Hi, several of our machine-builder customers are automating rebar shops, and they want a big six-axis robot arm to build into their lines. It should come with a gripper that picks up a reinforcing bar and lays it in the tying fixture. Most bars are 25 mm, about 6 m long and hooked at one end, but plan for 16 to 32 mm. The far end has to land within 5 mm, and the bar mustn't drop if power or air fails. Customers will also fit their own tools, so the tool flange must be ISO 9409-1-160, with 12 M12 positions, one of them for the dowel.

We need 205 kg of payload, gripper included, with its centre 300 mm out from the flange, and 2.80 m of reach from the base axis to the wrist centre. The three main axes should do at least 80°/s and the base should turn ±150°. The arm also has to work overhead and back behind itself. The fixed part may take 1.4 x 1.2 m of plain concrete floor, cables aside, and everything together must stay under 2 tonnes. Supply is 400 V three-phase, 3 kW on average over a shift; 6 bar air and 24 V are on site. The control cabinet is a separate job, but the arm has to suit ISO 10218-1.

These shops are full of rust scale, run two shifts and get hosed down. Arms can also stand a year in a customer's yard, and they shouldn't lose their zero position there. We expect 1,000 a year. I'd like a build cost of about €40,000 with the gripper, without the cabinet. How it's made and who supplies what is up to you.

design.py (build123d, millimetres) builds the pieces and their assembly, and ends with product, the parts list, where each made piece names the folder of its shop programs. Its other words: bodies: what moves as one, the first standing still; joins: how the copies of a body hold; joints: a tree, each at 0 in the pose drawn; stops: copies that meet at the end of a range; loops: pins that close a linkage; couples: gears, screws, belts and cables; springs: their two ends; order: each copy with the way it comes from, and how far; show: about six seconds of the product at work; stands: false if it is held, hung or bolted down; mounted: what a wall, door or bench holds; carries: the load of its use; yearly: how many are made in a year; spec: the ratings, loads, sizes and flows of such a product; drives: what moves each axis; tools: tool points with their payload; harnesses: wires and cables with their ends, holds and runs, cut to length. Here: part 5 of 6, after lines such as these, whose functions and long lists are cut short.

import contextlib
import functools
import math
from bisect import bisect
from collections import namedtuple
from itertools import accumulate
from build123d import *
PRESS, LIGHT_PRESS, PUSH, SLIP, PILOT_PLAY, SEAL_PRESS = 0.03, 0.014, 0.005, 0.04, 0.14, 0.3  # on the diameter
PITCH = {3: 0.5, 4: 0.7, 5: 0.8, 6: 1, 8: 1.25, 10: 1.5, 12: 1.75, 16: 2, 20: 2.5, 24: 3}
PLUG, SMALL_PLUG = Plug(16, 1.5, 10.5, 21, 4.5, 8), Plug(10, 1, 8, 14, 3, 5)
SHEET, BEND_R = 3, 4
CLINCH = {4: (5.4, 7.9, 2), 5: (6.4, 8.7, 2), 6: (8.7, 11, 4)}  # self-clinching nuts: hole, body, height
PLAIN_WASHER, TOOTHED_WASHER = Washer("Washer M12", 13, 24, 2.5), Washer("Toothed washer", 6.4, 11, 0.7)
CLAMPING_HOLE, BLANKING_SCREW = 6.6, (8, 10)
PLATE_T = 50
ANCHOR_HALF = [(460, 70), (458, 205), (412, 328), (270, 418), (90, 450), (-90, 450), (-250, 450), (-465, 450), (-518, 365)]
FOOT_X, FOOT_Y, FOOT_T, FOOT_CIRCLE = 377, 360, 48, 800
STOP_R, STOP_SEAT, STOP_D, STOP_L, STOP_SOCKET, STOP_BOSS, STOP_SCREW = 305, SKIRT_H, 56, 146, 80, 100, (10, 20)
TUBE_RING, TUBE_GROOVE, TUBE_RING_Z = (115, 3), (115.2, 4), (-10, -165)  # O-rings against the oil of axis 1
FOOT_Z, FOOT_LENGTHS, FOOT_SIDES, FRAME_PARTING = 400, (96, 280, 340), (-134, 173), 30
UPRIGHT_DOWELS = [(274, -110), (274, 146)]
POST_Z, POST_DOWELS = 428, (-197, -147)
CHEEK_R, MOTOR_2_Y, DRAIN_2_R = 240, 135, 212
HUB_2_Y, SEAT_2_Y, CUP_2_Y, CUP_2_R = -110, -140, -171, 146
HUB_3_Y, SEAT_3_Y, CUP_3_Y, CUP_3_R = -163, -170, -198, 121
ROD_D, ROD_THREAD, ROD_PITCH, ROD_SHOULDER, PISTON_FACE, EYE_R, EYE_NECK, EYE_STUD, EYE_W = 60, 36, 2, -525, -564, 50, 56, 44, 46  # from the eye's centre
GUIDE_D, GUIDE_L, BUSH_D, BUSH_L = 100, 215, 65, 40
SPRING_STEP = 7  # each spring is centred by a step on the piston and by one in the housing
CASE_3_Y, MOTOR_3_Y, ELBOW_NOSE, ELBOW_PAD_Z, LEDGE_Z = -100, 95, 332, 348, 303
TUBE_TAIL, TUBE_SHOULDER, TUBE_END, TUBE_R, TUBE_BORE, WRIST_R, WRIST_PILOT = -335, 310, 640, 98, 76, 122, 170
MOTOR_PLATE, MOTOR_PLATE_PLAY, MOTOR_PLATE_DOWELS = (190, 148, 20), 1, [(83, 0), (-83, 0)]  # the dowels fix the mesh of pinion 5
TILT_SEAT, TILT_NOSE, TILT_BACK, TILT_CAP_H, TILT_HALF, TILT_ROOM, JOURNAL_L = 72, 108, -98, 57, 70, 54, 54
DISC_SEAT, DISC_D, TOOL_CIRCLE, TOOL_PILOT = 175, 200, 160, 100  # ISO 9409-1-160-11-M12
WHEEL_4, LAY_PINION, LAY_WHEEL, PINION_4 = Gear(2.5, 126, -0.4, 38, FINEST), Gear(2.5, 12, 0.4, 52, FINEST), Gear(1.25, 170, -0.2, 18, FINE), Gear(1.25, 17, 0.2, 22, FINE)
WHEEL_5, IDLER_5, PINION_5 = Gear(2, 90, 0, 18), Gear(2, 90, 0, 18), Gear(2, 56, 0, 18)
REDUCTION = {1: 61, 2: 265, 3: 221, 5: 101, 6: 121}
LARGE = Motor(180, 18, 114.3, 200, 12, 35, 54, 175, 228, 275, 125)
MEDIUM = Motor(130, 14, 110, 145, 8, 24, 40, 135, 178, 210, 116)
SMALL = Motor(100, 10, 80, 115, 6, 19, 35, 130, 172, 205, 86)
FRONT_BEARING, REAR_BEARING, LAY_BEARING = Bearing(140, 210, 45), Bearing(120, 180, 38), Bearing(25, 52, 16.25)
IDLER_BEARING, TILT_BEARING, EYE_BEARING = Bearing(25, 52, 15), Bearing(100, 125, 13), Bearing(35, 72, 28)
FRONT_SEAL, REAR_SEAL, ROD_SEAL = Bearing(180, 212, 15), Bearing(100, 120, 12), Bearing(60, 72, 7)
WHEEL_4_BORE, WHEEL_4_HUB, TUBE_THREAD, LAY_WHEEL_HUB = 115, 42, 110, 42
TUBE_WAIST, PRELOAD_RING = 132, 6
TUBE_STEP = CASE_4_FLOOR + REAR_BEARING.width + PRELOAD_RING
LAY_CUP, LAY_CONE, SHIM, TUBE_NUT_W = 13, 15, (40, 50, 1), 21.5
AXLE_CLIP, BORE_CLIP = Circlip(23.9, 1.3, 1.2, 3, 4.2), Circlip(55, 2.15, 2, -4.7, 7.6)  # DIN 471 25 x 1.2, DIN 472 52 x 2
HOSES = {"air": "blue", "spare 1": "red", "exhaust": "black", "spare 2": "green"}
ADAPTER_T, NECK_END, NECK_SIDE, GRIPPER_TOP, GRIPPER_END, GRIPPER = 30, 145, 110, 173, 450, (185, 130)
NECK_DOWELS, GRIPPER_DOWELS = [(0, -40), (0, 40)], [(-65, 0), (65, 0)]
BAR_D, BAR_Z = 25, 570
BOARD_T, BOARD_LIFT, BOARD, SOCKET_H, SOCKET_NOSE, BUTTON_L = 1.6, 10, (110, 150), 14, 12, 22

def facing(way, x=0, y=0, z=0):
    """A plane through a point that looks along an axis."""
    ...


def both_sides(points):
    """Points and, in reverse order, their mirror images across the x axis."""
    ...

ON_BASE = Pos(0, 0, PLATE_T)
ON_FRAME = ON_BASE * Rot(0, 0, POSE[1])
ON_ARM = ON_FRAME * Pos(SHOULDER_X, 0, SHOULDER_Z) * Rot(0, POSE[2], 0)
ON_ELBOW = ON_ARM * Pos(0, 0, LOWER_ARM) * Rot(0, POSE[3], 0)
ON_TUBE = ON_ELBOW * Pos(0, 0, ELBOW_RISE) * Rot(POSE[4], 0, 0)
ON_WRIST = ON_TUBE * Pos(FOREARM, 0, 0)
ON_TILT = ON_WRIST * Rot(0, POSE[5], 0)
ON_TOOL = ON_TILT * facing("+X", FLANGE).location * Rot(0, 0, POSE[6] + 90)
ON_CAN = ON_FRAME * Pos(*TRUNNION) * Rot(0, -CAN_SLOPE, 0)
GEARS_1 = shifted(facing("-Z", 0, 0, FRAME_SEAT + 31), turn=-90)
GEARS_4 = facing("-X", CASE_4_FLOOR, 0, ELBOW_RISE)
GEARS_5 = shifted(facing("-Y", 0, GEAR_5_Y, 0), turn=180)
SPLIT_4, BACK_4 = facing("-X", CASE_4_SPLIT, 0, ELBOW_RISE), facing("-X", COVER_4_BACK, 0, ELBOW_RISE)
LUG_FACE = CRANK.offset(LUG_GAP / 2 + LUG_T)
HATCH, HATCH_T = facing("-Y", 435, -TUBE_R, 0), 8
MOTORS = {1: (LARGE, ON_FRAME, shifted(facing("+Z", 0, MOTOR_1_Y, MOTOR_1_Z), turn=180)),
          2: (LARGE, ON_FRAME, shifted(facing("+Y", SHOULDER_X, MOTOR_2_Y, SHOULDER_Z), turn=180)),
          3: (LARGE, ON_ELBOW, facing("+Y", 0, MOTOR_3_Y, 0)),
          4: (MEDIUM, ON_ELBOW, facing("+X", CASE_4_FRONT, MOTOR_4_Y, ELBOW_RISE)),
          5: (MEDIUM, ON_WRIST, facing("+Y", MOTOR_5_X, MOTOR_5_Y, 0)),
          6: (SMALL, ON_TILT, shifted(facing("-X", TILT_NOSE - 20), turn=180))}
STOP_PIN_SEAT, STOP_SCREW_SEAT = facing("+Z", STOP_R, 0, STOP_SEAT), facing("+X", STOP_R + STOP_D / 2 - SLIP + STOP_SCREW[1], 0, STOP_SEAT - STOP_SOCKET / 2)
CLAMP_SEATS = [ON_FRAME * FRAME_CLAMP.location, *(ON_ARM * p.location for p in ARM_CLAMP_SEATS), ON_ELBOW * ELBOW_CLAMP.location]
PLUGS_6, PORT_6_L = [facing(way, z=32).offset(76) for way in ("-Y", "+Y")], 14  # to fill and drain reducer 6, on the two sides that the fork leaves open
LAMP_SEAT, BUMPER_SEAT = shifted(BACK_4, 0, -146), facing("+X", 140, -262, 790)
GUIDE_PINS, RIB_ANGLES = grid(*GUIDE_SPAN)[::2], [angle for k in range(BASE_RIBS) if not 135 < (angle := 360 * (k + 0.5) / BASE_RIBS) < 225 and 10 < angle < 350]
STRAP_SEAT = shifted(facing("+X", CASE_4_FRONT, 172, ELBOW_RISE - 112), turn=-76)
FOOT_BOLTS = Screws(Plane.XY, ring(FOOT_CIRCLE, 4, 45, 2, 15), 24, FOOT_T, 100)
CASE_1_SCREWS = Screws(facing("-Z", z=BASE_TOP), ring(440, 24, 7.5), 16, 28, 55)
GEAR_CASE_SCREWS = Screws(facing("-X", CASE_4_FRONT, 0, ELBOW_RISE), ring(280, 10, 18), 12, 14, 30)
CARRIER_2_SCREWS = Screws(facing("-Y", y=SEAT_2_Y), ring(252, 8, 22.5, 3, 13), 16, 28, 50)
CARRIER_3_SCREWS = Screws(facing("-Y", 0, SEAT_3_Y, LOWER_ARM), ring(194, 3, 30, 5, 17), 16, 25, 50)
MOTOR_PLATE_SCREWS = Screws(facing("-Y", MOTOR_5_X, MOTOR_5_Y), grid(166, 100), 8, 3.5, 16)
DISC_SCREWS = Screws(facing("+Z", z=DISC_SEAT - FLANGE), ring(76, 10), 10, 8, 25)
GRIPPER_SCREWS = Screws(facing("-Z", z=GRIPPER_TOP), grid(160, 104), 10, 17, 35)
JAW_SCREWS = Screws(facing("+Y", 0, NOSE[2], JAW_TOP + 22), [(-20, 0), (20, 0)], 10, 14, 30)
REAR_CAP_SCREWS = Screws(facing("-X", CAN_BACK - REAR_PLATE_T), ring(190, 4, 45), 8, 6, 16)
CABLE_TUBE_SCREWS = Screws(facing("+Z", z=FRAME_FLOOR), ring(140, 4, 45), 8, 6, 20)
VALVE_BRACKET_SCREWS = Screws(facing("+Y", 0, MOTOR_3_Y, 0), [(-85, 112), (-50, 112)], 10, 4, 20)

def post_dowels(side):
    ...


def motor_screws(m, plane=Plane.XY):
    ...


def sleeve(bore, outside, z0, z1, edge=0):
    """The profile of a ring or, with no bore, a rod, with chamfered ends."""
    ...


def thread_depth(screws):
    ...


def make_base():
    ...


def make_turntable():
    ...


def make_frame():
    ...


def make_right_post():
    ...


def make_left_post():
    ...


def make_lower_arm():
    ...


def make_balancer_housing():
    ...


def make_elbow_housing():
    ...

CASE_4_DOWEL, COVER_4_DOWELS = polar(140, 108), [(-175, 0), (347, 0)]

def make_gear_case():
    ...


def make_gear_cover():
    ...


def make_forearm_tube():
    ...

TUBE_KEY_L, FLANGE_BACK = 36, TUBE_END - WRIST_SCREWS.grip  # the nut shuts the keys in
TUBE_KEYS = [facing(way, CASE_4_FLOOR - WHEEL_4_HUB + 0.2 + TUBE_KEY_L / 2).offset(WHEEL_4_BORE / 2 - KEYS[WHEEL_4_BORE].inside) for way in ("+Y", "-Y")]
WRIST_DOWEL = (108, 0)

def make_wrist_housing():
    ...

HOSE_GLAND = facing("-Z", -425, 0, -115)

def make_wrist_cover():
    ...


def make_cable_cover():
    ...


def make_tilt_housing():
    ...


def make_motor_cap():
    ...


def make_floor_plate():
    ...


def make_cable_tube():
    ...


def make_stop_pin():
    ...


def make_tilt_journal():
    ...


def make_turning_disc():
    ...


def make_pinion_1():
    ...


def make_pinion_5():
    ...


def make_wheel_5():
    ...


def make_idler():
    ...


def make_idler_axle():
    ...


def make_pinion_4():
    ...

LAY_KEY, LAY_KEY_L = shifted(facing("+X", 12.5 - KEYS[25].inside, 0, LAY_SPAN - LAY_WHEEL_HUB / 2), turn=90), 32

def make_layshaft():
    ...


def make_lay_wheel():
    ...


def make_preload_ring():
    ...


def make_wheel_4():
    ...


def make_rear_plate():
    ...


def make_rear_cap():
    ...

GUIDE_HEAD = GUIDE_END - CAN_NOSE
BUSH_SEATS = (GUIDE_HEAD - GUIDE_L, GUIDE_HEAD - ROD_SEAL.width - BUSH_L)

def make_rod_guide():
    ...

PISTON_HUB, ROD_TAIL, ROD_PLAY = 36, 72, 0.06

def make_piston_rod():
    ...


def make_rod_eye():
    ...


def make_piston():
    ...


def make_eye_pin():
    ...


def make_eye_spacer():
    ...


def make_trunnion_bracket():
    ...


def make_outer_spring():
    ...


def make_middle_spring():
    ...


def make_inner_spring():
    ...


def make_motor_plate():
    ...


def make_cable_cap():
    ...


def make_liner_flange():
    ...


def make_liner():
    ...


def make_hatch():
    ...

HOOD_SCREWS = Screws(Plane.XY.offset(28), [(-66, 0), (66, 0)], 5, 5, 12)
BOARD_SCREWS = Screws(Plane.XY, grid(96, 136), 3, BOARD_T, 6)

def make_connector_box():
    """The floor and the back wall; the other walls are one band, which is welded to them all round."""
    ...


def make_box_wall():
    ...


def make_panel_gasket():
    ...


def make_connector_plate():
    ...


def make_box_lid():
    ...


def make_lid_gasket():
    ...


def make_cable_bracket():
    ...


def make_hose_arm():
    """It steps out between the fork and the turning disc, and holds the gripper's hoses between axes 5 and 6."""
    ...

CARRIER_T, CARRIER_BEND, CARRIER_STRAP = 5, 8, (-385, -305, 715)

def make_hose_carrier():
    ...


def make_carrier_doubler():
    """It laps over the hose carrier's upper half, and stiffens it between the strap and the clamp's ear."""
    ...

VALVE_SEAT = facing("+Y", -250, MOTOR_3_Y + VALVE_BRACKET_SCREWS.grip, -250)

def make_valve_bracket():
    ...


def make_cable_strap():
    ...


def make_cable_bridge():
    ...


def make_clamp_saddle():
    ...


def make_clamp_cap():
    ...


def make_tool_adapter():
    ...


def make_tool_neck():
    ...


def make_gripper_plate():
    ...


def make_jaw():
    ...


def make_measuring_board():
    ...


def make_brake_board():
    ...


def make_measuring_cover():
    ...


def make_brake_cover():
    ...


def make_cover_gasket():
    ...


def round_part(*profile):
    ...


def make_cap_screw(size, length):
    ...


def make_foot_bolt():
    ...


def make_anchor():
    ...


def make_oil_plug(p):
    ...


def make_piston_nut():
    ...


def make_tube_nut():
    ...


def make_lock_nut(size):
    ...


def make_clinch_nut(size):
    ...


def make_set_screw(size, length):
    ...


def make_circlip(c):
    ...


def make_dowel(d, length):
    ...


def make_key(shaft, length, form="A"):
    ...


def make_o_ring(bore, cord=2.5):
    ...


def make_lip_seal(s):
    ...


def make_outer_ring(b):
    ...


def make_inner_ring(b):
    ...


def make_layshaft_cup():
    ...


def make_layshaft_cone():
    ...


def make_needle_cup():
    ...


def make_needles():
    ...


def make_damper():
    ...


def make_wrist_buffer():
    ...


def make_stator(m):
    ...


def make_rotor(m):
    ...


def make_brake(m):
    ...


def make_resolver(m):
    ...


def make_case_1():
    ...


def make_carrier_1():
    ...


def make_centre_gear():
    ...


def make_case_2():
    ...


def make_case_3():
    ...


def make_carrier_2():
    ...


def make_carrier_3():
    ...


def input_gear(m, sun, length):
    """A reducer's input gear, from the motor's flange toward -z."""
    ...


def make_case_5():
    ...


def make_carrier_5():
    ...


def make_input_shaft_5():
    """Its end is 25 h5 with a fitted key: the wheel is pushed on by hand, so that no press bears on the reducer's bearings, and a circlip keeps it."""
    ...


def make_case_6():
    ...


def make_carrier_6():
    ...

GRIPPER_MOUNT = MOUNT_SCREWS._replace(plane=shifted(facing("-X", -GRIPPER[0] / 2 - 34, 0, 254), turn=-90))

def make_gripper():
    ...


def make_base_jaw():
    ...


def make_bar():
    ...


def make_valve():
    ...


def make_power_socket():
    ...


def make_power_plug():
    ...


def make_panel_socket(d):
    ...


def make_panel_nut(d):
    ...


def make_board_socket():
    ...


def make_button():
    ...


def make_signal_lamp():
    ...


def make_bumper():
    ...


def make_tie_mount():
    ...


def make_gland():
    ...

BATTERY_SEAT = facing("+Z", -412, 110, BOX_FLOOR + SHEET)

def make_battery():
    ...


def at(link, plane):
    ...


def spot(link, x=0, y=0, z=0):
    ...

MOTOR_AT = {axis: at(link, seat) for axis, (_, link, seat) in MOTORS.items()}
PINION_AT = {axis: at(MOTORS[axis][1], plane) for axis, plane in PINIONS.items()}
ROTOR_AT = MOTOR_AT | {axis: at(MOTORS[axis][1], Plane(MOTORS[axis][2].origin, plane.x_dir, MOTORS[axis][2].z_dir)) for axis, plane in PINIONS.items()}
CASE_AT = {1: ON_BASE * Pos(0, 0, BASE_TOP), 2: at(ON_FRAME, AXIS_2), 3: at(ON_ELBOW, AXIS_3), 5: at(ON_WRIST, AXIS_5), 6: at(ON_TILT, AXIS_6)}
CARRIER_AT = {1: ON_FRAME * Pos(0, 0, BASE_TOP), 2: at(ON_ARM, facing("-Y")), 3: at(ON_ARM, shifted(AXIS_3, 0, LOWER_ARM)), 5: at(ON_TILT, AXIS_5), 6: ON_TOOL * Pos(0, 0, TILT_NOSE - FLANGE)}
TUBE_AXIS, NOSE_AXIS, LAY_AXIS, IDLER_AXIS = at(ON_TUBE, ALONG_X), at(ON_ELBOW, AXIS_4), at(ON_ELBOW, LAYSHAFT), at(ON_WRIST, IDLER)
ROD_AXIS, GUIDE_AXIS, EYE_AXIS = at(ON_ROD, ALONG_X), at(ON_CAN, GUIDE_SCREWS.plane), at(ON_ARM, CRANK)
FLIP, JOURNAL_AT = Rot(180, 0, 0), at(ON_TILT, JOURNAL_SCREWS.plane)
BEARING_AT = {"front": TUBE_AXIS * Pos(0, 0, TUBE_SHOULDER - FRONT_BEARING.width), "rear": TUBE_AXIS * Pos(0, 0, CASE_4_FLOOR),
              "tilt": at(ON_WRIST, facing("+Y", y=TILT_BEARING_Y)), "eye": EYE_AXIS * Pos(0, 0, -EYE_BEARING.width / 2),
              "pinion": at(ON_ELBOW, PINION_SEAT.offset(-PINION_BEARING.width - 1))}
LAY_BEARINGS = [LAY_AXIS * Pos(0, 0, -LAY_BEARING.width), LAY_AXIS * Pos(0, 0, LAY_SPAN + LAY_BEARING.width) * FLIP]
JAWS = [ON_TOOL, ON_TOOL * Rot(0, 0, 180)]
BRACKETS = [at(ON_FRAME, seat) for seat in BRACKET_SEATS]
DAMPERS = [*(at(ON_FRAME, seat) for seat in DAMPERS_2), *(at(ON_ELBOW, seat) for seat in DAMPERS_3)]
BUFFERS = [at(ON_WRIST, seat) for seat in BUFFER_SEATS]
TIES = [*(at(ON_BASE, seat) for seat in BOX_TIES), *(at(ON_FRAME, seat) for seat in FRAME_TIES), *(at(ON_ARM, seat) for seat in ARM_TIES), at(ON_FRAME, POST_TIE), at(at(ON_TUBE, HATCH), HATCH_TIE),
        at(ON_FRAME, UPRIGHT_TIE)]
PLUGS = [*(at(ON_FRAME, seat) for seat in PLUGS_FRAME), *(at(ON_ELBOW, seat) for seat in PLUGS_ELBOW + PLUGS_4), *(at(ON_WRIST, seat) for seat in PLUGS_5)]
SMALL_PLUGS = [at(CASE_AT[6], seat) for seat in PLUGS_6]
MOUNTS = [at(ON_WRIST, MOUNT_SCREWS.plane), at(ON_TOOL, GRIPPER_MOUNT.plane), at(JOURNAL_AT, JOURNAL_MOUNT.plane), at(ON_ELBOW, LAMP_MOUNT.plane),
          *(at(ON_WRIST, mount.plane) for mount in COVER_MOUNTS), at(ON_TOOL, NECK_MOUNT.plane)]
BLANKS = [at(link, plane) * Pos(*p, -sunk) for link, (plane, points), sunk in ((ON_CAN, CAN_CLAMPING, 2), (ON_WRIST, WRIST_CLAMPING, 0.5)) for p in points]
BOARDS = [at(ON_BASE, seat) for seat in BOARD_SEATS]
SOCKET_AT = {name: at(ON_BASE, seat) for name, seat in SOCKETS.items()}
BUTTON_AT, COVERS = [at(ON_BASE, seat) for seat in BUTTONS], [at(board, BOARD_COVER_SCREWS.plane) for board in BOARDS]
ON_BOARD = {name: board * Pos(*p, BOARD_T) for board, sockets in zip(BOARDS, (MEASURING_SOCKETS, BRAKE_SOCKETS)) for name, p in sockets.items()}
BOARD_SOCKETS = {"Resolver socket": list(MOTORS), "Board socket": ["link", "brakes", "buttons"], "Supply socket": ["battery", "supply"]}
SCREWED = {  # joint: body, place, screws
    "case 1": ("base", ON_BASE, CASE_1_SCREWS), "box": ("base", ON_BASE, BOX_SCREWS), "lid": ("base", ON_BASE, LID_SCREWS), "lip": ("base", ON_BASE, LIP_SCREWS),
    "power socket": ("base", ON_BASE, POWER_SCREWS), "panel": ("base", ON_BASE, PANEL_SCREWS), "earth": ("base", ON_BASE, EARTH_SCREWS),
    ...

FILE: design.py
CLINCHED = {**dict.fromkeys(("panel", "battery", "board cover 1", "board cover 2", "tie 1", "tie 2"), "Connector box-1"), **dict.fromkeys(("lip", "power socket", "panel earth"), "Connector plate-1")}
WASHED = {"neck": PLAIN_WASHER, **dict.fromkeys(("earth", "panel earth", "lid", "lip"), TOOTHED_WASHER)}
NUTTED = {**dict.fromkeys(CLINCHED, ("Clinch nut", SHEET)), "clamp 1": ("Lock nut", CARRIER_T), "valve": ("Lock nut", VALVE_BRACKET_SCREWS.grip)}  # joint: nut, the sheet under it


def screws(size, length):
    """Every socket screw of that size, in the order of the joints."""
    return [at(place, s.plane) * Pos(*p, s.grip) * make_cap_screw(size, length) for _, place, s in SCREWED.values() if (s.size, s.length) == (size, length) for p in s.points]


def nut_places(kind, size):
    return [at(place, s.plane) * Pos(*p, -NUTTED[joint][1]) * FLIP for joint, (_, place, s) in SCREWED.items() if joint in NUTTED and (NUTTED[joint][0], s.size) == (kind, size) for p in s.points]


def washers(w):
    return [at(place, s.plane) * Pos(*p, s.grip - w.thickness) * round_part(*sleeve(w.bore, w.outside, 0, w.thickness))
            for joint, (_, place, s) in SCREWED.items() if WASHED.get(joint) == w for p in s.points]


def placed(part, places):
    return [place * part for place in places]


if __name__ == "__main__":
    assembly = Compound(children=[
        Pos(0, 0, 0) * make_floor_plate(),  # Floor plate-1
        *placed(make_anchor(), [Pos(*p, PLATE_T) for p in both_sides(ANCHOR_HALF)]),  # Anchor
        *placed(make_dowel(16, 60), [Pos(*p, PLATE_T - 24) for p in GUIDE_PINS]),  # Guide pin
        ON_BASE * make_base(),  # Base-1
        *placed(round_part(*sleeve(25, 44, 0, 4)), [ON_BASE * Pos(*p, FOOT_T) for p in FOOT_BOLTS.points]),  # Foot washer
        *placed(make_foot_bolt(), [ON_BASE * Pos(*p, FOOT_T + 4) for p in FOOT_BOLTS.points]),  # Foot bolt
        at(ON_BASE, STOP_PIN_SEAT) * make_stop_pin(),  # Stop pin-1
        at(ON_BASE, STOP_SCREW_SEAT) * make_set_screw(*STOP_SCREW),  # Stop screw-1
        ON_BASE * make_connector_box(),  # Connector box-1
        ON_BASE * make_box_wall(),  # Box wall-1
        ON_BASE * make_panel_gasket(),  # Panel gasket-1
        ON_BASE * make_lid_gasket(),  # Lid gasket-1
        ON_BASE * make_connector_plate(),  # Connector plate-1
        ON_BASE * make_box_lid(),  # Box lid-1
        *placed(round_part(*sleeve(3, 4.2, 0, SHEET + BOARD_LIFT)), [b * Pos(*p, -SHEET - BOARD_LIFT) for b in BOARDS for p in BOARD_SCREWS.points]),  # Standoff
        BOARDS[0] * make_measuring_board(),  # Measuring board-1
        BOARDS[1] * make_brake_board(),  # Brake board-1
        *placed(make_board_socket(), [ON_BOARD[name] for name in BOARD_SOCKETS["Resolver socket"]]),  # Resolver socket
        *placed(make_board_socket(), [ON_BOARD[name] for name in BOARD_SOCKETS["Board socket"]]),  # Board socket
        *placed(make_board_socket(), [ON_BOARD[name] for name in BOARD_SOCKETS["Supply socket"]]),  # Supply socket
        *placed(make_cover_gasket(), COVERS),  # Cover gasket
        COVERS[0] * make_measuring_cover(),  # Measuring cover-1
        COVERS[1] * make_brake_cover(),  # Brake cover-1
        *placed(make_panel_nut(16), [place * Pos(0, 0, SOCKET_H) * FLIP for place in ON_BOARD.values()]),  # Board socket nut
        *placed(make_button(), BUTTON_AT),  # Release button
        *placed(make_panel_nut(16), BUTTON_AT),  # Button nut
        SOCKET_AT["drain"] * make_panel_socket(16),  # Drain coupling-1
        SOCKET_AT["drain"] * make_panel_nut(16),  # Drain nut-1
        at(ON_BASE, BATTERY_SEAT) * make_battery(),  # Battery-1
        SOCKET_AT["power"] * make_power_socket(),  # Power socket-1
        SOCKET_AT["power"] * make_power_plug(),  # Power plug-1
        SOCKET_AT["signal"] * make_panel_socket(25),  # Signal socket-1
        *placed(make_panel_socket(16), [SOCKET_AT["tool"], SOCKET_AT["bus"]]),  # Tool socket
        *placed(make_panel_nut(16), [SOCKET_AT["tool"], SOCKET_AT["bus"]]),  # Tool socket nut
        *placed(make_panel_socket(25), [SOCKET_AT[line] for line in HOSES]),  # Hose union
        *placed(make_panel_nut(25), [SOCKET_AT[line] for line in ("signal", *HOSES)]),  # Panel nut
        *placed(make_cable_bracket(), TIES),  # Cable bracket
        CASE_AT[1] * make_case_1(),  # Reducer 1 case-1
        CARRIER_AT[1] * make_carrier_1(),  # Reducer 1 carrier-1
        at(ON_FRAME, GEARS_1) * make_centre_gear(),  # Reducer 1 centre gear-1
        PINION_AT[1] * make_pinion_1(),  # Pinion 1-1
        ON_FRAME * make_turntable(),  # Turntable-1
        ON_FRAME * make_frame(),  # Frame-1
        ON_FRAME * make_right_post(),  # Right post-1
        ON_FRAME * make_left_post(),  # Left post-1
        *placed(make_dowel(12, 30), [ON_FRAME * Pos(*p, FOOT_Z - 16) for p in UPRIGHT_DOWELS]),  # Frame dowel
        *placed(make_dowel(12, 30), [ON_FRAME * Pos(*p, POST_Z - 16) for side in (-1, 1) for p in post_dowels(side)]),  # Post dowel
        at(ON_FRAME, CABLE_TUBE_SCREWS.plane) * make_cable_tube(),  # Cable tube-1
        *placed(make_o_ring(*TUBE_RING), [at(ON_FRAME, CABLE_TUBE_SCREWS.plane.offset(z)) for z in TUBE_RING_Z]),  # Tube O-ring
        CASE_AT[2] * make_case_2(),  # Reducer 2 case-1
        CARRIER_AT[2] * make_carrier_2(),  # Reducer 2 carrier-1
        MOTOR_AT[2] * input_gear(LARGE, 30, MOTOR_2_Y - 13),  # Reducer 2 input gear-1
        ON_ARM * make_lower_arm(),  # Lower arm-1
        *placed(make_damper(), DAMPERS),  # Damper
        *placed(make_oil_plug(PLUG), PLUGS),  # Oil plug
        *placed(make_oil_plug(SMALL_PLUG), SMALL_PLUGS),  # Small oil plug
        at(ON_ELBOW, LAMP_SEAT) * make_signal_lamp(),  # Signal lamp-1
        at(ON_ARM, BUMPER_SEAT) * make_bumper(),  # Bumper-1
        ON_CAN * make_balancer_housing(),  # Balancer housing-1
        ON_CAN * make_rear_plate(),  # Rear plate-1
        at(ON_CAN, REAR_CAP_SCREWS.plane) * make_rear_cap(),  # Rear cap-1
        GUIDE_AXIS * make_rod_guide(),  # Rod guide-1
        GUIDE_AXIS * Pos(0, 0, GUIDE_HEAD) * FLIP * make_lip_seal(ROD_SEAL),  # Rod seal-1
        *placed(round_part(*sleeve(ROD_D, BUSH_D + 3 * PRESS, 0, BUSH_L, 0.6)), [*(GUIDE_AXIS * Pos(0, 0, z) for z in BUSH_SEATS), *BRACKETS]),  # Bush
        *placed(make_trunnion_bracket(), BRACKETS),  # Trunnion bracket
        ROD_AXIS * make_piston_rod(),  # Piston rod-1
        ROD_AXIS * Pos(0, 0, ROD_SHOULDER) * make_piston(),  # Piston-1
        ROD_AXIS * Pos(0, 0, ROD_SHOULDER - PISTON_HUB) * FLIP * make_piston_nut(),  # Piston nut-1
        ROD_AXIS * Pos(0, 0, PISTON_FACE) * make_outer_spring(),  # Outer spring-1
        ROD_AXIS * Pos(0, 0, PISTON_FACE + SPRING_STEP) * make_middle_spring(),  # Middle spring-1
        ROD_AXIS * Pos(0, 0, PISTON_FACE + 2 * SPRING_STEP) * make_inner_spring(),  # Inner spring-1
        ROD_AXIS * make_rod_eye(),  # Rod eye-1
        BEARING_AT["eye"] * make_outer_ring(EYE_BEARING),  # Eye bearing outer ring-1
        BEARING_AT["eye"] * make_inner_ring(EYE_BEARING),  # Eye bearing inner ring-1
        *placed(make_eye_spacer(), [EYE_AXIS * side * Pos(0, 0, EYE_BEARING.width / 2) for side in (Pos(), FLIP)]),  # Eye spacer
        at(ON_ARM, LUG_FACE) * make_eye_pin(),  # Eye pin-1
        CASE_AT[3] * make_case_3(),  # Reducer 3 case-1
        CARRIER_AT[3] * make_carrier_3(),  # Reducer 3 carrier-1
        MOTOR_AT[3] * input_gear(LARGE, 26, MOTOR_3_Y - CASE_3_Y - 19),  # Reducer 3 input gear-1
        ON_ELBOW * make_elbow_housing(),  # Elbow housing-1
        ON_ELBOW * make_gear_case(),  # Gear case-1
        at(ON_ELBOW, GEAR_CASE_SCREWS.plane) * Pos(*CASE_4_DOWEL, -12) * make_dowel(8, 24),  # Case dowel-1
        ON_ELBOW * make_gear_cover(),  # Gear cover-1
        *placed(make_dowel(8, 24), [at(ON_ELBOW, SPLIT_4) * Pos(*p, -12) for p in COVER_4_DOWELS]),  # Cover dowel
        at(ON_ELBOW, BACK_4) * make_cable_cap(),  # Cable cap-1
        at(ON_ELBOW, BACK_4) * make_liner_flange(),  # Liner flange-1
        at(ON_ELBOW, BACK_4) * make_liner(),  # Liner-1
        ON_TUBE * make_forearm_tube(),  # Forearm tube-1
        at(ON_TUBE, HATCH) * make_hatch(),  # Hatch-1
        BEARING_AT["front"] * make_outer_ring(FRONT_BEARING),  # Front bearing cup-1
        BEARING_AT["front"] * make_inner_ring(FRONT_BEARING),  # Front bearing cone-1
        TUBE_AXIS * Pos(0, 0, TUBE_STEP - PRELOAD_RING) * make_preload_ring(),  # Preload ring-1
        BEARING_AT["rear"] * make_outer_ring(REAR_BEARING),  # Rear bearing cup-1
        BEARING_AT["rear"] * make_inner_ring(REAR_BEARING),  # Rear bearing cone-1
        NOSE_AXIS * Pos(0, 0, ELBOW_NOSE - 1) * FLIP * make_lip_seal(FRONT_SEAL),  # Front seal-1
        at(ON_ELBOW, BACK_4) * Pos(0, 0, -0.5) * FLIP * make_lip_seal(REAR_SEAL),  # Rear seal-1
        *placed(make_key(WHEEL_4_BORE, TUBE_KEY_L, "B"), [at(ON_TUBE, seat) for seat in TUBE_KEYS]),  # Tube key
        at(ON_ELBOW, GEARS_4) * make_wheel_4(),  # Wheel 4-1
        at(ON_ELBOW, GEARS_4) * Pos(0, 0, WHEEL_4_HUB) * make_tube_nut(),  # Tube nut-1
        LAY_AXIS * make_layshaft(),  # Layshaft-1
        at(LAY_AXIS, LAY_KEY) * make_key(25, LAY_KEY_L),  # Layshaft key-1
        LAY_AXIS * Pos(0, 0, LAY_PINION.width) * make_lay_wheel(),  # Layshaft wheel-1
        *placed(make_layshaft_cup(), LAY_BEARINGS),  # Layshaft bearing cup
        *placed(make_layshaft_cone(), LAY_BEARINGS),  # Layshaft bearing cone
        LAY_BEARINGS[1] * FLIP * round_part(*sleeve(*SHIM[:2], 0, SHIM[2])),  # Layshaft shim-1

        PINION_AT[4] * make_pinion_4(),  # Pinion 4-1
        BEARING_AT["pinion"] * make_needle_cup(),  # Pinion bearing cup-1
        BEARING_AT["pinion"] * make_needles(),  # Pinion bearing needles-1
        ON_WRIST * make_wrist_housing(),  # Wrist housing-1
        TUBE_AXIS * Pos(*WRIST_DOWEL, TUBE_END - 11) * make_dowel(10, 24),  # Wrist dowel-1
        *placed(make_wrist_buffer(), BUFFERS),  # Wrist buffer
        at(ON_WRIST, HOSE_GLAND) * make_gland(),  # Hose gland-1
        *placed(make_tie_mount(), MOUNTS),  # Tie mount
        ON_WRIST * make_wrist_cover(),  # Wrist cover-1
        ON_WRIST * make_cable_cover(),  # Cable cover-1
        at(ON_WRIST, MOTOR_PLATE_SCREWS.plane) * make_motor_plate(),  # Motor plate-1
        *placed(make_dowel(8, 24), [at(ON_WRIST, MOTOR_PLATE_SCREWS.plane) * Pos(*p, -14) for p in MOTOR_PLATE_DOWELS]),  # Plate dowel
        PINION_AT[5] * make_pinion_5(),  # Pinion 5-1
        IDLER_AXIS * make_idler_axle(),  # Idler axle-1
        IDLER_AXIS * make_outer_ring(IDLER_BEARING),  # Idler bearing outer ring-1
        IDLER_AXIS * make_inner_ring(IDLER_BEARING),  # Idler bearing inner ring-1
        IDLER_AXIS * make_idler(),  # Idler-1
        *placed(make_circlip(AXLE_CLIP), [IDLER_AXIS * Pos(0, 0, IDLER_BEARING.width), at(ON_WRIST, GEARS_5) * Pos(0, 0, WHEEL_5.width)]),  # Axle circlip
        IDLER_AXIS * Pos(0, 0, IDLER_BEARING.width) * make_circlip(BORE_CLIP),  # Bore circlip-1
        at(ON_WRIST, GEARS_5) * make_wheel_5(),  # Wheel 5-1
        at(ON_WRIST, GEARS_5) * make_input_shaft_5(),  # Reducer 5 input shaft-1
        CASE_AT[5] * make_case_5(),  # Reducer 5 case-1
        CARRIER_AT[5] * make_carrier_5(),  # Reducer 5 carrier-1
        ON_TILT * make_tilt_housing(),  # Tilt housing-1
        JOURNAL_AT * make_tilt_journal(),  # Tilt journal-1
        BEARING_AT["tilt"] * make_outer_ring(TILT_BEARING),  # Tilt bearing outer ring-1
        BEARING_AT["tilt"] * make_inner_ring(TILT_BEARING),  # Tilt bearing inner ring-1
        ON_TILT * make_motor_cap(),  # Motor cap-1
        ON_TILT * make_hose_arm(),  # Hose arm-1
        CASE_AT[6] * make_case_6(),  # Reducer 6 case-1
        CARRIER_AT[6] * make_carrier_6(),  # Reducer 6 carrier-1
        MOTOR_AT[6] * input_gear(SMALL, 16, 59),  # Reducer 6 input gear-1
        ON_TOOL * make_turning_disc(),  # Turning disc-1
        *placed(make_stator(LARGE), [MOTOR_AT[n] for n in (1, 2, 3)]),  # Large motor stator
        *placed(make_rotor(LARGE), [ROTOR_AT[n] for n in (1, 2, 3)]),  # Large motor rotor
        *placed(make_brake(LARGE), [MOTOR_AT[n] for n in (1, 2, 3)]),  # Large motor brake
        *placed(make_resolver(LARGE), [MOTOR_AT[n] for n in (1, 2, 3)]),  # Large motor resolver
        *placed(make_o_ring(LARGE.ring), [MOTOR_AT[n] * Pos(0, 0, 1) for n in (1, 2, 3)]),  # Large O-ring
        *placed(make_stator(MEDIUM), [MOTOR_AT[n] for n in (4, 5)]),  # Medium motor stator
        *placed(make_rotor(MEDIUM), [ROTOR_AT[n] for n in (4, 5)]),  # Medium motor rotor
        *placed(make_brake(MEDIUM), [MOTOR_AT[n] for n in (4, 5)]),  # Medium motor brake
        *placed(make_resolver(MEDIUM), [MOTOR_AT[n] for n in (4, 5)]),  # Medium motor resolver
        *placed(make_o_ring(MEDIUM.ring), [MOTOR_AT[n] * Pos(0, 0, 1) for n in (4, 5)]),  # Medium O-ring
        MOTOR_AT[6] * make_stator(SMALL),  # Small motor stator-1
        ROTOR_AT[6] * make_rotor(SMALL),  # Small motor rotor-1
        MOTOR_AT[6] * make_brake(SMALL),  # Small motor brake-1
        MOTOR_AT[6] * make_resolver(SMALL),  # Small motor resolver-1
        MOTOR_AT[6] * Pos(0, 0, 1) * make_o_ring(SMALL.ring),  # Small O-ring-1
        ON_FRAME * make_hose_carrier(),  # Hose carrier-1
        ON_FRAME * make_carrier_doubler(),  # Carrier doubler-1
        *placed(make_clamp_saddle(), CLAMP_SEATS),  # Clamp saddle
        *placed(make_clamp_cap(), CLAMP_SEATS),  # Clamp cap
        ON_ELBOW * make_cable_bridge(),  # Cable bridge-1
        at(ON_ELBOW, STRAP_SEAT) * make_cable_strap(),  # Cable strap-1
        ON_ELBOW * make_valve_bracket(),  # Valve bracket-1
        at(ON_ELBOW, VALVE_SEAT) * make_valve(),  # Valve-1
        ON_TOOL * make_tool_adapter(),  # Tool adapter-1
        ON_TOOL * Pos(TOOL_CIRCLE / 2, 0, -14) * make_dowel(12, 30),  # Tool dowel-1
        ON_TOOL * make_tool_neck(),  # Tool neck-1
        *placed(make_dowel(12, 30), [ON_TOOL * Pos(*p, z - 15) for z, points in ((ADAPTER_T, NECK_DOWELS), (NECK_END, NECK_DOWELS), (GRIPPER_TOP, GRIPPER_DOWELS)) for p in points]),  # Gripper dowel
        ON_TOOL * make_gripper_plate(),  # Gripper plate-1
        ON_TOOL * make_gripper(),  # Gripper-1
        *placed(make_base_jaw(), JAWS),  # Base jaw
        *placed(make_jaw(), JAWS),  # Jaw
        ON_TOOL * Pos(0, 0, BAR_Z) * make_bar(),  # Reinforcing bar-1
        *placed(make_set_screw(*BLANKING_SCREW), BLANKS),  # Blanking screw
        *placed(make_clinch_nut(4), nut_places("Clinch nut", 4)),  # Clinch nut M4
        *placed(make_clinch_nut(5), nut_places("Clinch nut", 5)),  # Clinch nut M5
        *placed(make_clinch_nut(6), nut_places("Clinch nut", 6)),  # Clinch nut M6
        *placed(make_lock_nut(5), nut_places("Lock nut", 5)),  # Lock nut M5
        *placed(make_lock_nut(8), nut_places("Lock nut", 8)),  # Lock nut M8
        *washers(PLAIN_WASHER),  # Washer M12
        *washers(TOOTHED_WASHER),  # Toothed washer
        *screws(3, 6),  # Screw M3x6
        *screws(4, 12),  # Screw M4x12
        *screws(5, 8),  # Screw M5x8
        *screws(5, 12),  # Screw M5x12
        *screws(5, 45),  # Screw M5x45
        *screws(6, 10),  # Screw M6x10
        *screws(6, 12),  # Screw M6x12
        *screws(6, 16),  # Screw M6x16
        *screws(6, 20),  # Screw M6x20
        *screws(8, 16),  # Screw M8x16
        *screws(8, 20),  # Screw M8x20
        *screws(8, 25),  # Screw M8x25
        *screws(8, 30),  # Screw M8x30
        *screws(8, 35),  # Screw M8x35
        *screws(8, 45),  # Screw M8x45
        *screws(8, 60),  # Screw M8x60
        *screws(8, 75),  # Screw M8x75
        *screws(8, 80),  # Screw M8x80
        *screws(10, 20),  # Screw M10x20
        *screws(10, 25),  # Screw M10x25
        *screws(10, 30),  # Screw M10x30
        *screws(10, 35),  # Screw M10x35
        *screws(10, 45),  # Screw M10x45
        *screws(10, 80),  # Screw M10x80
        *screws(12, 30),  # Screw M12x30
        *screws(12, 35),  # Screw M12x35
        *screws(12, 40),  # Screw M12x40
        *screws(12, 45),  # Screw M12x45
        *screws(12, 60),  # Screw M12x60
        *screws(12, 150),  # Screw M12x150
        *screws(16, 50),  # Screw M16x50
        *screws(16, 55),  # Screw M16x55
        *screws(16, 160),  # Screw M16x160
        *screws(20, 60),  # Screw M20x60
    ])


# ================================================================ product
def copies(name, *numbers):
    return [f"{name}-{n}" for n in numbers or (1,)]


def ones(*names):
    return [f"{name}-1" for name in names]


def series(name, count):
    return copies(name, *range(1, count + 1))


def numbered(pieces):
    """The copies at each joint, from the piece that each joint takes."""
    counts, names = {}, {}
    for joint, name in pieces.items():
        first = counts.get(name, 0)
        counts[name] = first + len(SCREWED[joint][2].points)
        names[joint] = copies(name, *range(first + 1, counts[name] + 1))
    return names


def made(name, material, finish, **more):
    return {name: {"folder": name.lower().replace(" ", "_"), "material": material, "finish": finish, **more}}


def unit(bought, material, finish, grams, threads=None):
    """The pieces of one bought unit, with the grams of each."""
    return {name: {"bought": bought, "material": material, "finish": finish[name] if isinstance(finish, dict) else finish, "grams": g,
                   **({"threads": threads[name]} if name in (threads or ()) else {})} for name, g in grams.items()}


def thread(d, pitch, start, end, male=False, plane=Plane.XY, x=0, y=0):
    return {"male": male, "d": d, "pitch": pitch, "from": spot(plane.location, x, y, start), "to": spot(plane.location, x, y, end)}


def threads(s, plane):
    return [thread(s.size, PITCH[s.size], 0, -thread_depth(s), False, plane, *p) for p in s.points]


def motor_unit(size, rating, brake, *grams):
    parts = [f"{size} motor {part}" for part in ("stator", "rotor", "brake", "resolver")]
    return unit(f"AC servo motor 400 V {rating}, with 24 V spring brake of {brake} N m, resolver and thermistor", "steel", dict(zip(parts, (WHITE, "steel", WHITE, WHITE))), dict(zip(parts, grams)))


def reducer_unit(axis, rating, third, finish, grams, tapped_parts=None):
    parts = [f"Reducer {axis} {part}" for part in ("case", "carrier", third)]
    return unit(f"cycloidal reducer {REDUCTION[axis]}:1, {rating}, with main bearings and lip seal", "bearing steel", dict(zip(parts, (finish, "steel", "ground steel"))), dict(zip(parts, grams)),
                {f"Reducer {axis} {part}": listed for part, listed in (tapped_parts or {}).items()})


WHITE, IRON, CAST_ALUMINIUM, GEAR_STEEL = "#e6e4df paint", "ductile iron", "aluminium A356", "case-hardening steel 16MnCr5"
MILD, TOUGH, ALUMINIUM = "mild steel S235", "alloy steel 42CrMo4", "aluminium 6061-T6"
SCREW_NAMES = numbered({joint: f"Screw M{s.size}x{s.length}" for joint, (_, _, s) in SCREWED.items()})
NUT_NAMES = numbered({joint: f"{NUTTED[joint][0]} M{s.size}" for joint, (_, _, s) in SCREWED.items() if joint in NUTTED})
WASHER_NAMES = numbered({joint: WASHED[joint].name for joint in SCREWED if joint in WASHED})
BOARD_SOCKET_COPY = {name: f"{kind}-{n}" for kind, names in BOARD_SOCKETS.items() for n, name in enumerate(names, 1)}
MOTOR_COPY = {1: ("Large", 1), 2: ("Large", 2), 3: ("Large", 3), 4: ("Medium", 1), 5: ("Medium", 2), 6: ("Small", 1)}
STATOR, ROTOR, BRAKE, RESOLVER, O_RING = ({axis: f"{size} {part}-{n}" for axis, (size, n) in MOTOR_COPY.items()} for part in ("motor stator", "motor rotor", "motor brake", "motor resolver", "O-ring"))
SOCKET_COPY = dict(zip(("signal", "tool", "bus", *HOSES), ones("Signal socket") + series("Tool socket", 2) + series("Hose union", 4)))
MOTOR_GEAR = {1: "Pinion 1-1", 2: "Reducer 2 input gear-1", 3: "Reducer 3 input gear-1", 4: "Pinion 4-1", 5: "Pinion 5-1", 6: "Reducer 6 input gear-1"}

PIECES = {
    **made("Floor plate", MILD, "#26262a paint"), **made("Frame", IRON, WHITE), **made("Right post", IRON, WHITE), **made("Left post", IRON, WHITE),
    **made("Base", IRON, WHITE), **made("Turntable", IRON, WHITE), **made("Lower arm", IRON, WHITE), **made("Balancer housing", IRON, WHITE), **made("Elbow housing", IRON, WHITE),
    **made("Forearm tube", IRON, WHITE), **made("Wrist housing", CAST_ALUMINIUM, WHITE), **made("Tilt housing", IRON, WHITE), **made("Piston", IRON, "cast iron"),
    **made("Gear case", CAST_ALUMINIUM, WHITE), **made("Gear cover", CAST_ALUMINIUM, WHITE), **made("Wrist cover", CAST_ALUMINIUM, WHITE), **made("Cable cover", CAST_ALUMINIUM, WHITE), **made("Motor cap", CAST_ALUMINIUM, WHITE),
    **made("Stop pin", "structural steel S355", "zinc steel"), **made("Preload ring", TOUGH, "ground steel"), **made("Cable tube", MILD, "zinc steel"), **made("Tilt journal", TOUGH, "steel"),
    **made("Turning disc", TOUGH, "blackened steel"), **made("Idler axle", TOUGH, "steel"), **made("Motor plate", MILD, "steel"),
    **{name: entry for gear in ("Pinion 1", "Pinion 4", "Layshaft", "Layshaft wheel", "Wheel 4", "Pinion 5", "Idler", "Wheel 5") for name, entry in made(gear, GEAR_STEEL, "ground steel").items()},
    **made("Rear plate", MILD, WHITE), **made("Rear cap", ALUMINIUM, WHITE), **made("Rod guide", IRON, WHITE), **made("Trunnion bracket", IRON, WHITE),
    **made("Piston rod", TOUGH, "chrome", threads=[thread(ROD_THREAD, ROD_PITCH, -EYE_NECK - 6, -EYE_NECK - 46)]),
    **made("Rod eye", TOUGH, WHITE, threads=[thread(ROD_THREAD, ROD_PITCH, -EYE_NECK - EYE_STUD, -EYE_NECK - 4, True)]),
    **made("Eye pin", TOUGH, WHITE), **made("Eye spacer", "steel C45", "blackened steel"),
    **made("Outer spring", "spring steel", "blackened steel"), **made("Middle spring", "spring steel", "blackened steel"), **made("Inner spring", "spring steel", "blackened steel"),
    **made("Cable cap", "ABS", "black plastic"), **made("Hatch", MILD, WHITE), **made("Connector box", MILD, "#c9cbc8 paint"), **made("Connector plate", MILD, "#c9cbc8 paint"), **made("Box lid", MILD, WHITE),
    **made("Cable bracket", MILD, "zinc steel"), **made("Hose carrier", MILD, "#62646e paint"), **made("Carrier doubler", MILD, "#62646e paint"),
    **made("Hose arm", MILD, "black paint"), **made("Valve bracket", MILD, "black paint"), **made("Cable bridge", MILD, "zinc steel"),
    **made("Cable strap", MILD, "zinc steel"), **made("Clamp saddle", ALUMINIUM, "aluminium"), **made("Clamp cap", ALUMINIUM, "aluminium"),
    **made("Tool adapter", "steel C45", "#8a5a48 paint"), **made("Tool neck", ALUMINIUM, "#4a352e paint"), **made("Gripper plate", ALUMINIUM, "aluminium"), **made("Jaw", TOUGH, "steel"),
    **made("Measuring board", "FR4", "green"), **made("Brake board", "FR4", "green"), **made("Measuring cover", "ABS V0", "black plastic"), **made("Brake cover", "ABS V0", "black plastic"),
    **made("Box wall", MILD, "#c9cbc8 paint"), **made("Panel gasket", "foam", "black rubber"), **made("Lid gasket", "foam", "black rubber"),
    **made("Cover gasket", "rubber EPDM", "black rubber"), **made("Liner", "ABS", "black plastic"), **made("Liner flange", "ABS", "black plastic"),
    # At the axes' full speed, motors 1 to 6 turn at 3300, 3980, 3320, 2980, 3250 and 3830 rpm.
    **motor_unit("Large", "7 kW at 3000 rpm, 4200 rpm at most, 30 N m standing at 20 A, 90 N m peak", 45, 15000, 7000, 4000, 1000),
    **motor_unit("Medium", "3.3 kW at 3000 rpm, 3800 rpm at most, 14 N m standing at 8.5 A, 36 N m peak", 20, 7000, 2800, 1700, 500),
    **motor_unit("Small", "1.8 kW at 3000 rpm, 4200 rpm at most, 7.5 N m standing at 5 A, 20 N m peak, flying leads", 10, 4200, 1500, 1000, 300),
    **reducer_unit(1, "hollow, 4900 N m", "centre gear", WHITE, (50000, 62000, 9000), {"case": threads(CASE_1_SCREWS, facing("-Z"))}),
    **reducer_unit(2, "7000 N m", "input gear", "#55555a paint", (38000, 61000, 780), {"carrier": threads(CARRIER_2_SCREWS, Plane.XY.offset(-SEAT_2_Y))}),
    **reducer_unit(3, "4900 N m", "input gear", WHITE, (13000, 28000, 890), {"carrier": threads(CARRIER_3_SCREWS, Plane.XY.offset(CASE_3_Y - SEAT_3_Y))}),
    **reducer_unit(5, "1500 N m", "input shaft", "steel", (5000, 10000, 500)),
    **reducer_unit(6, "780 N m", "input gear", "blackened steel", (7000, 3400, 150),
                   {"case": threads(motor_screws(SMALL), facing("-Z", z=-20)) + [thread(SMALL_PLUG.size, SMALL_PLUG.pitch, 0, -PORT_6_L, False, seat) for seat in PLUGS_6],
                    "carrier": threads(DISC_SCREWS, Plane.XY.offset(DISC_SEAT - TILT_NOSE))}),
    **unit("taper roller bearing 32028, 140 x 210 x 45", "bearing steel", "ground steel", {"Front bearing cup": 2000, "Front bearing cone": 3300}),
    **unit("taper roller bearing 32024, 120 x 180 x 38", "bearing steel", "ground steel", {"Rear bearing cup": 1200, "Rear bearing cone": 2100}),
    **unit("taper roller bearing 30205, 25 x 52 x 16.25", "bearing steel", "ground steel", {"Layshaft bearing cup": 55, "Layshaft bearing cone": 100}),
    **unit("sealed spherical roller bearing BS2-2207-2RS, 35 x 72 x 28, greased for life", "bearing steel", "ground steel", {"Eye bearing outer ring": 235, "Eye bearing inner ring": 285}),
    **unit("sealed ball bearing 61820, 100 x 125 x 13", "bearing steel", "ground steel", {"Tilt bearing outer ring": 170, "Tilt bearing inner ring": 140}),
    **unit("ball bearing 6205, 25 x 52 x 15", "bearing steel", "ground steel", {"Idler bearing outer ring": 75, "Idler bearing inner ring": 55}),
    **unit("drawn cup needle bearing HK 1516, 15 x 21 x 16", "bearing steel", "ground steel", {"Pinion bearing cup": 7, "Pinion bearing needles": 8}),
    **unit("wrapped composite bush 60 x 65 x 40", "steel", "bronze", {"Bush": 150}),
    **unit("rotary shaft seal 180 x 212 x 15, FKM", "rubber FKM", "black rubber", {"Front seal": 190}),
    **unit("rotary shaft seal 100 x 120 x 12, FKM", "rubber FKM", "black rubber", {"Rear seal": 80}),
    **unit("rod wiper seal 60 x 72 x 7, NBR", "rubber NBR", "black rubber", {"Rod seal": 15}),
    **{f"{size} O-ring": {"bought": f"ORING {m.ring}x2.5", "material": "rubber NBR"} for size, m in (("Large", LARGE), ("Medium", MEDIUM), ("Small", SMALL))},
    "Tube O-ring": {"bought": "ORING {}x{}".format(*TUBE_RING), "material": "rubber NBR"},
    "Axle circlip": {"bought": "shaft circlip DIN 471 25 x 1.2, groove 23.9 x 1.3", "material": "spring steel", "finish": "blackened steel", "grams": 1.8, "flexible": True},
    "Bore circlip": {"bought": "bore circlip DIN 472 52 x 2, groove 55 x 2.15", "material": "spring steel", "finish": "blackened steel", "grams": 8.8, "flexible": True},
    **unit("shim ring 40 x 50 x 1, steel, DIN 988", "steel", "steel", {"Layshaft shim": 5.5}),  # a pack, picked at assembly for 0.05 of end play
    **unit("lock nut KMFE 22, M110x2, with locking screw", "steel", "steel", {"Tube nut": 1100}, {"Tube nut": [thread(TUBE_THREAD, 2, 0, TUBE_NUT_W)]}),
    **unit("hexagon lock nut M36x2, class 10", "steel", "blackened steel", {"Piston nut": 390}, {"Piston nut": [thread(ROD_THREAD, ROD_PITCH, 0, 31)]}),
    **unit("parallel key DIN 6885 B 32 x 18 x 36", "steel C45", "steel", {"Tube key": 163}), **unit("parallel key DIN 6885 A 8 x 7 x 32", "steel C45", "steel", {"Layshaft key": 13}),
    **unit("screw plug M16x1.5 with captive seal", "steel", "zinc steel", {"Oil plug": 25}, {"Oil plug": [thread(PLUG.size, PLUG.pitch, 0, -PLUG.length, True)]}),
    **unit("screw plug M10x1 with captive seal", "steel", "zinc steel", {"Small oil plug": 8}, {"Small oil plug": [thread(SMALL_PLUG.size, SMALL_PLUG.pitch, 0, -SMALL_PLUG.length, True)]}),
    **unit("end stop damper 50 x 60 x 45, polyurethane on a steel core", "steel", WHITE, {"Damper": 600}),
    **unit("end stop buffer 75 x 24 x 12, polyurethane 95 Shore A on a steel plate", "steel", WHITE, {"Wrist buffer": 80}),
    **unit("buffer 60 x 70 x 25, rubber on a steel plate", "steel", "black rubber", {"Bumper": 320}),
    **unit("amber LED signal lamp on a stand, 24 V 1 W, IP67, proof against reverse voltage, with leads", "brass", "nickel", {"Signal lamp": 120}),
    **unit("bonded concrete anchor M20 with nut and washer", "steel", "zinc steel", {"Anchor": 300}),
    **unit("parallel gripper closed by springs, at least 4 kN, 20 mm a jaw, opened by a 100 mm piston at 6 bar", "aluminium", {"Gripper": "#5d5240 paint", "Base jaw": "blackened steel"}, {"Gripper": 15000, "Base jaw": 2600},
           {"Gripper": threads(GRIPPER_SCREWS, GRIPPER_SCREWS.plane) + threads(GRIPPER_MOUNT, GRIPPER_MOUNT.plane), "Base jaw": threads(JAW_SCREWS, JAW_SCREWS.plane)}),
    **unit("valve island: bistable 3/2 solenoid valve, breather outlet joined to its exhaust, fieldbus node and two blanked ports, 24 V 3 W, 10 bar", "aluminium", "black paint", {"Valve": 600}),
    **unit("sealed lithium battery pack 7.2 V 3.6 Ah, with fuse", "ABS", "blue plastic", {"Battery": 80}),
    **unit("heavy-duty panel socket, size 24B, modular, sealed wire entries, 500 V 40 A", "aluminium", "dark grey paint", {"Power socket": 420}, {"Power socket": threads(HOOD_SCREWS, HOOD_SCREWS.plane)}),
    **unit("heavy-duty hood plug, size 24B, 500 V 40 A", "aluminium", "dark grey paint", {"Power plug": 520}),
    **unit("M23 panel socket, 12 pins, 60 V 8 A", "brass", "nickel", {"Signal socket": 70}, {"Signal socket": [thread(25, 1.5, 0, -16, True)]}),
    **unit("M12 panel socket, 4 pins, 60 V 4 A", "brass", "nickel", {"Tool socket": 30}, {"Tool socket": [thread(16, 1.5, 0, -16, True)]}),
    **unit("bulkhead union for 1/2 inch hose, 16 bar", "brass", "nickel", {"Hose union": 95}, {"Hose union": [thread(25, 1.5, 0, -16, True)]}),
    **unit("self-sealing bulkhead coupling for 10 mm oil hose, M16x1.5", "brass", "nickel", {"Drain coupling": 40}, {"Drain coupling": [thread(16, 1.5, 0, -16, True)]}),
    **unit("guarded push button 16 mm, normally open, IP67, 24 V 3 A", "stainless steel", "steel", {"Release button": 25}, {"Release button": [thread(16, 1.5, 0, -16, True)]}),
    **{name: entry for socket, rating in zip(BOARD_SOCKETS, ("8 pins, screened, 30 V 2 A", "12 pins, screened, 30 V 1.5 A", "4 power pins, 63 V 12 A"))
       for name, entry in unit(f"M12 board socket with O-ring, IP67, {rating}", "brass", "nickel", {socket: 20}, {socket: [thread(16, 1.5, SOCKET_H, SOCKET_H + 9, True)]}).items()},
    **{name: entry for nut, d in (("Panel nut", 25), ("Tool socket nut", 16), ("Board socket nut", 16), ("Button nut", 16), ("Drain nut", 16))
       for name, entry in unit(f"panel nut M{d}x1.5", "brass", "nickel", {nut: d / 3}, {nut: [thread(d, 1.5, -SHEET, -SHEET - 4)]}).items()},
    **unit("bell-mouthed hose grommet M25x1.5", "PA6", "black plastic", {"Hose gland": 25}, {"Hose gland": [thread(25, 1.5, 0, -14, True)]}),
    **unit("screw-on cable tie mount, M5", "PA6", "black plastic", {"Tie mount": 2}),
    "Reinforcing bar": {"bought": "reinforcing bar 25 mm, one end hooked", "material": "steel", "finish": "#5c6874 paint", "prop": True},
    "Foot bolt": {"bought": "ISO4017 M24x100"}, "Foot washer": {"bought": "ISO7089 M24"}, "Standoff": {"bought": f"STANDOFF M3x{SHEET + BOARD_LIFT}"},
    "Guide pin": {"bought": "ISO2338 16x60"}, "Cover dowel": {"bought": "ISO2338 8x24"}, "Case dowel": {"bought": "ISO2338 8x24"}, "Plate dowel": {"bought": "ISO2338 8x24"},
    "Frame dowel": {"bought": "ISO2338 12x30"}, "Post dowel": {"bought": "ISO2338 12x30"}, "Wrist dowel": {"bought": "ISO2338 10x24"}, "Tool dowel": {"bought": "ISO2338 12x30"},
    "Gripper dowel": {"bought": "ISO2338 12x30"}, "Blanking screw": {"bought": "ISO4026 M{}x{}".format(*BLANKING_SCREW)}, "Stop screw": {"bought": "ISO4026 M{}x{}".format(*STOP_SCREW)},
    "Washer M12": {"bought": "ISO7089 M12"}, **unit("toothed lock washer DIN 6797 A 6.4", "steel", "zinc steel", {"Toothed washer": 0.3}),
    **{f"Clinch nut M{size}": {"bought": f"CLINCH M{size}"} for size in CLINCH}, **{f"Lock nut M{size}": {"bought": f"ISO7040 M{size}"} for size in (5, 8)},
    **{f"Screw M{s.size}x{s.length}": {"bought": f"ISO4762 M{s.size}x{s.length}"} for _, _, s in SCREWED.values()}}


def motor_case(*axes):
    return [part[axis] for axis in axes for part in (STATOR, BRAKE, RESOLVER, O_RING)]


def clamps(*numbers):
    return copies("Clamp saddle", *numbers) + copies("Clamp cap", *numbers)


CAN_BLANKS, WRIST_BLANKS = series("Blanking screw", 2), series("Blanking screw", len(BLANKS))[2:]
BODIES = {
    "base": ones("Floor plate", "Base"),
    "frame": series("Frame dowel", 2) + series("Post dowel", 4) + series("Tube O-ring", 2)
    + ones("Turntable", "Frame", "Right post", "Left post", "Reducer 1 carrier", "Cable tube", "Reducer 2 case", "Hose carrier", "Carrier doubler") + motor_case(1, 2) + clamps(1) + copies("Trunnion bracket", 1, 2)
    + copies("Bush", 3, 4) + copies("Damper", 1, 2) + copies("Oil plug", 1, 2, 3) + copies("Cable bracket", 3, 6, 8),
    "lower arm": ones("Lower arm", "Reducer 2 carrier", "Reducer 3 carrier", "Eye pin", "Eye bearing inner ring", "Bumper") + copies("Eye spacer", 1, 2) + clamps(2, 3) + copies("Cable bracket", 4, 5),
    "balancer": ones("Balancer housing", "Rear plate", "Rear cap", "Rod guide", "Rod seal", "Outer spring", "Middle spring", "Inner spring") + copies("Bush", 1, 2) + CAN_BLANKS,
    "rod": ones("Piston rod", "Piston", "Piston nut", "Rod eye", "Eye bearing outer ring"),
    "elbow": ones("Elbow housing", "Reducer 3 case", "Gear case", "Case dowel", "Gear cover", "Layshaft shim", "Cable cap", "Front bearing cup", "Rear bearing cup", "Front seal", "Rear seal", "Cable bridge", "Cable strap", "Valve bracket", "Valve")
    + motor_case(3, 4) + clamps(4) + copies("Cover dowel", 1, 2) + copies("Layshaft bearing cup", 1, 2) + copies("Damper", 3, 4) + copies("Oil plug", 4, 5, 6, 7)
    + ones("Pinion bearing cup", "Pinion bearing needles", "Liner flange", "Liner", "Signal lamp") + copies("Tie mount", 4),
    "layshaft": ones("Layshaft", "Layshaft key", "Layshaft wheel") + copies("Layshaft bearing cone", 1, 2),
    "forearm": ones("Forearm tube", "Hatch", "Front bearing cone", "Rear bearing cone", "Preload ring", "Wheel 4", "Tube nut", "Wrist housing", "Wrist dowel", "Hose gland", "Tie mount", "Wrist cover",
                    "Cable cover", "Motor plate", "Idler axle", "Idler bearing inner ring", "Axle circlip", "Reducer 5 case", "Tilt bearing outer ring")
    + WRIST_BLANKS + motor_case(5) + copies("Oil plug", 8, 9) + copies("Cable bracket", 7) + series("Tube key", 2) + copies("Tie mount", 5, 6)
    + series("Wrist buffer", 2) + series("Plate dowel", 2),
    "idler": ones("Idler", "Idler bearing outer ring", "Bore circlip"),
    "input 5": ones("Reducer 5 input shaft", "Wheel 5") + copies("Axle circlip", 2),
    "tilt": ones("Tilt housing", "Reducer 5 carrier", "Tilt journal", "Tilt bearing inner ring", "Motor cap", "Reducer 6 case", "Hose arm") + motor_case(6) + copies("Tie mount", 3) + series("Small oil plug", 2),
    "tool": ones("Turning disc", "Reducer 6 carrier", "Tool adapter", "Tool dowel", "Tool neck", "Gripper plate", "Gripper", "Reinforcing bar") + copies("Tie mount", 2, 7) + series("Gripper dowel", 6),
    "jaw 1": ["Base jaw-1", "Jaw-1"], "jaw 2": ["Base jaw-2", "Jaw-2"],
    "centre gear": ones("Reducer 1 centre gear"),
    **{f"rotor {axis}": [ROTOR[axis], MOTOR_GEAR[axis]] for axis in MOTORS}}
BODIES = {body: members + [name for joint, entry in SCREWED.items() if entry[0] == body for names in (SCREW_NAMES, NUT_NAMES, WASHER_NAMES) for name in names.get(joint, [])]
          for body, members in BODIES.items()}
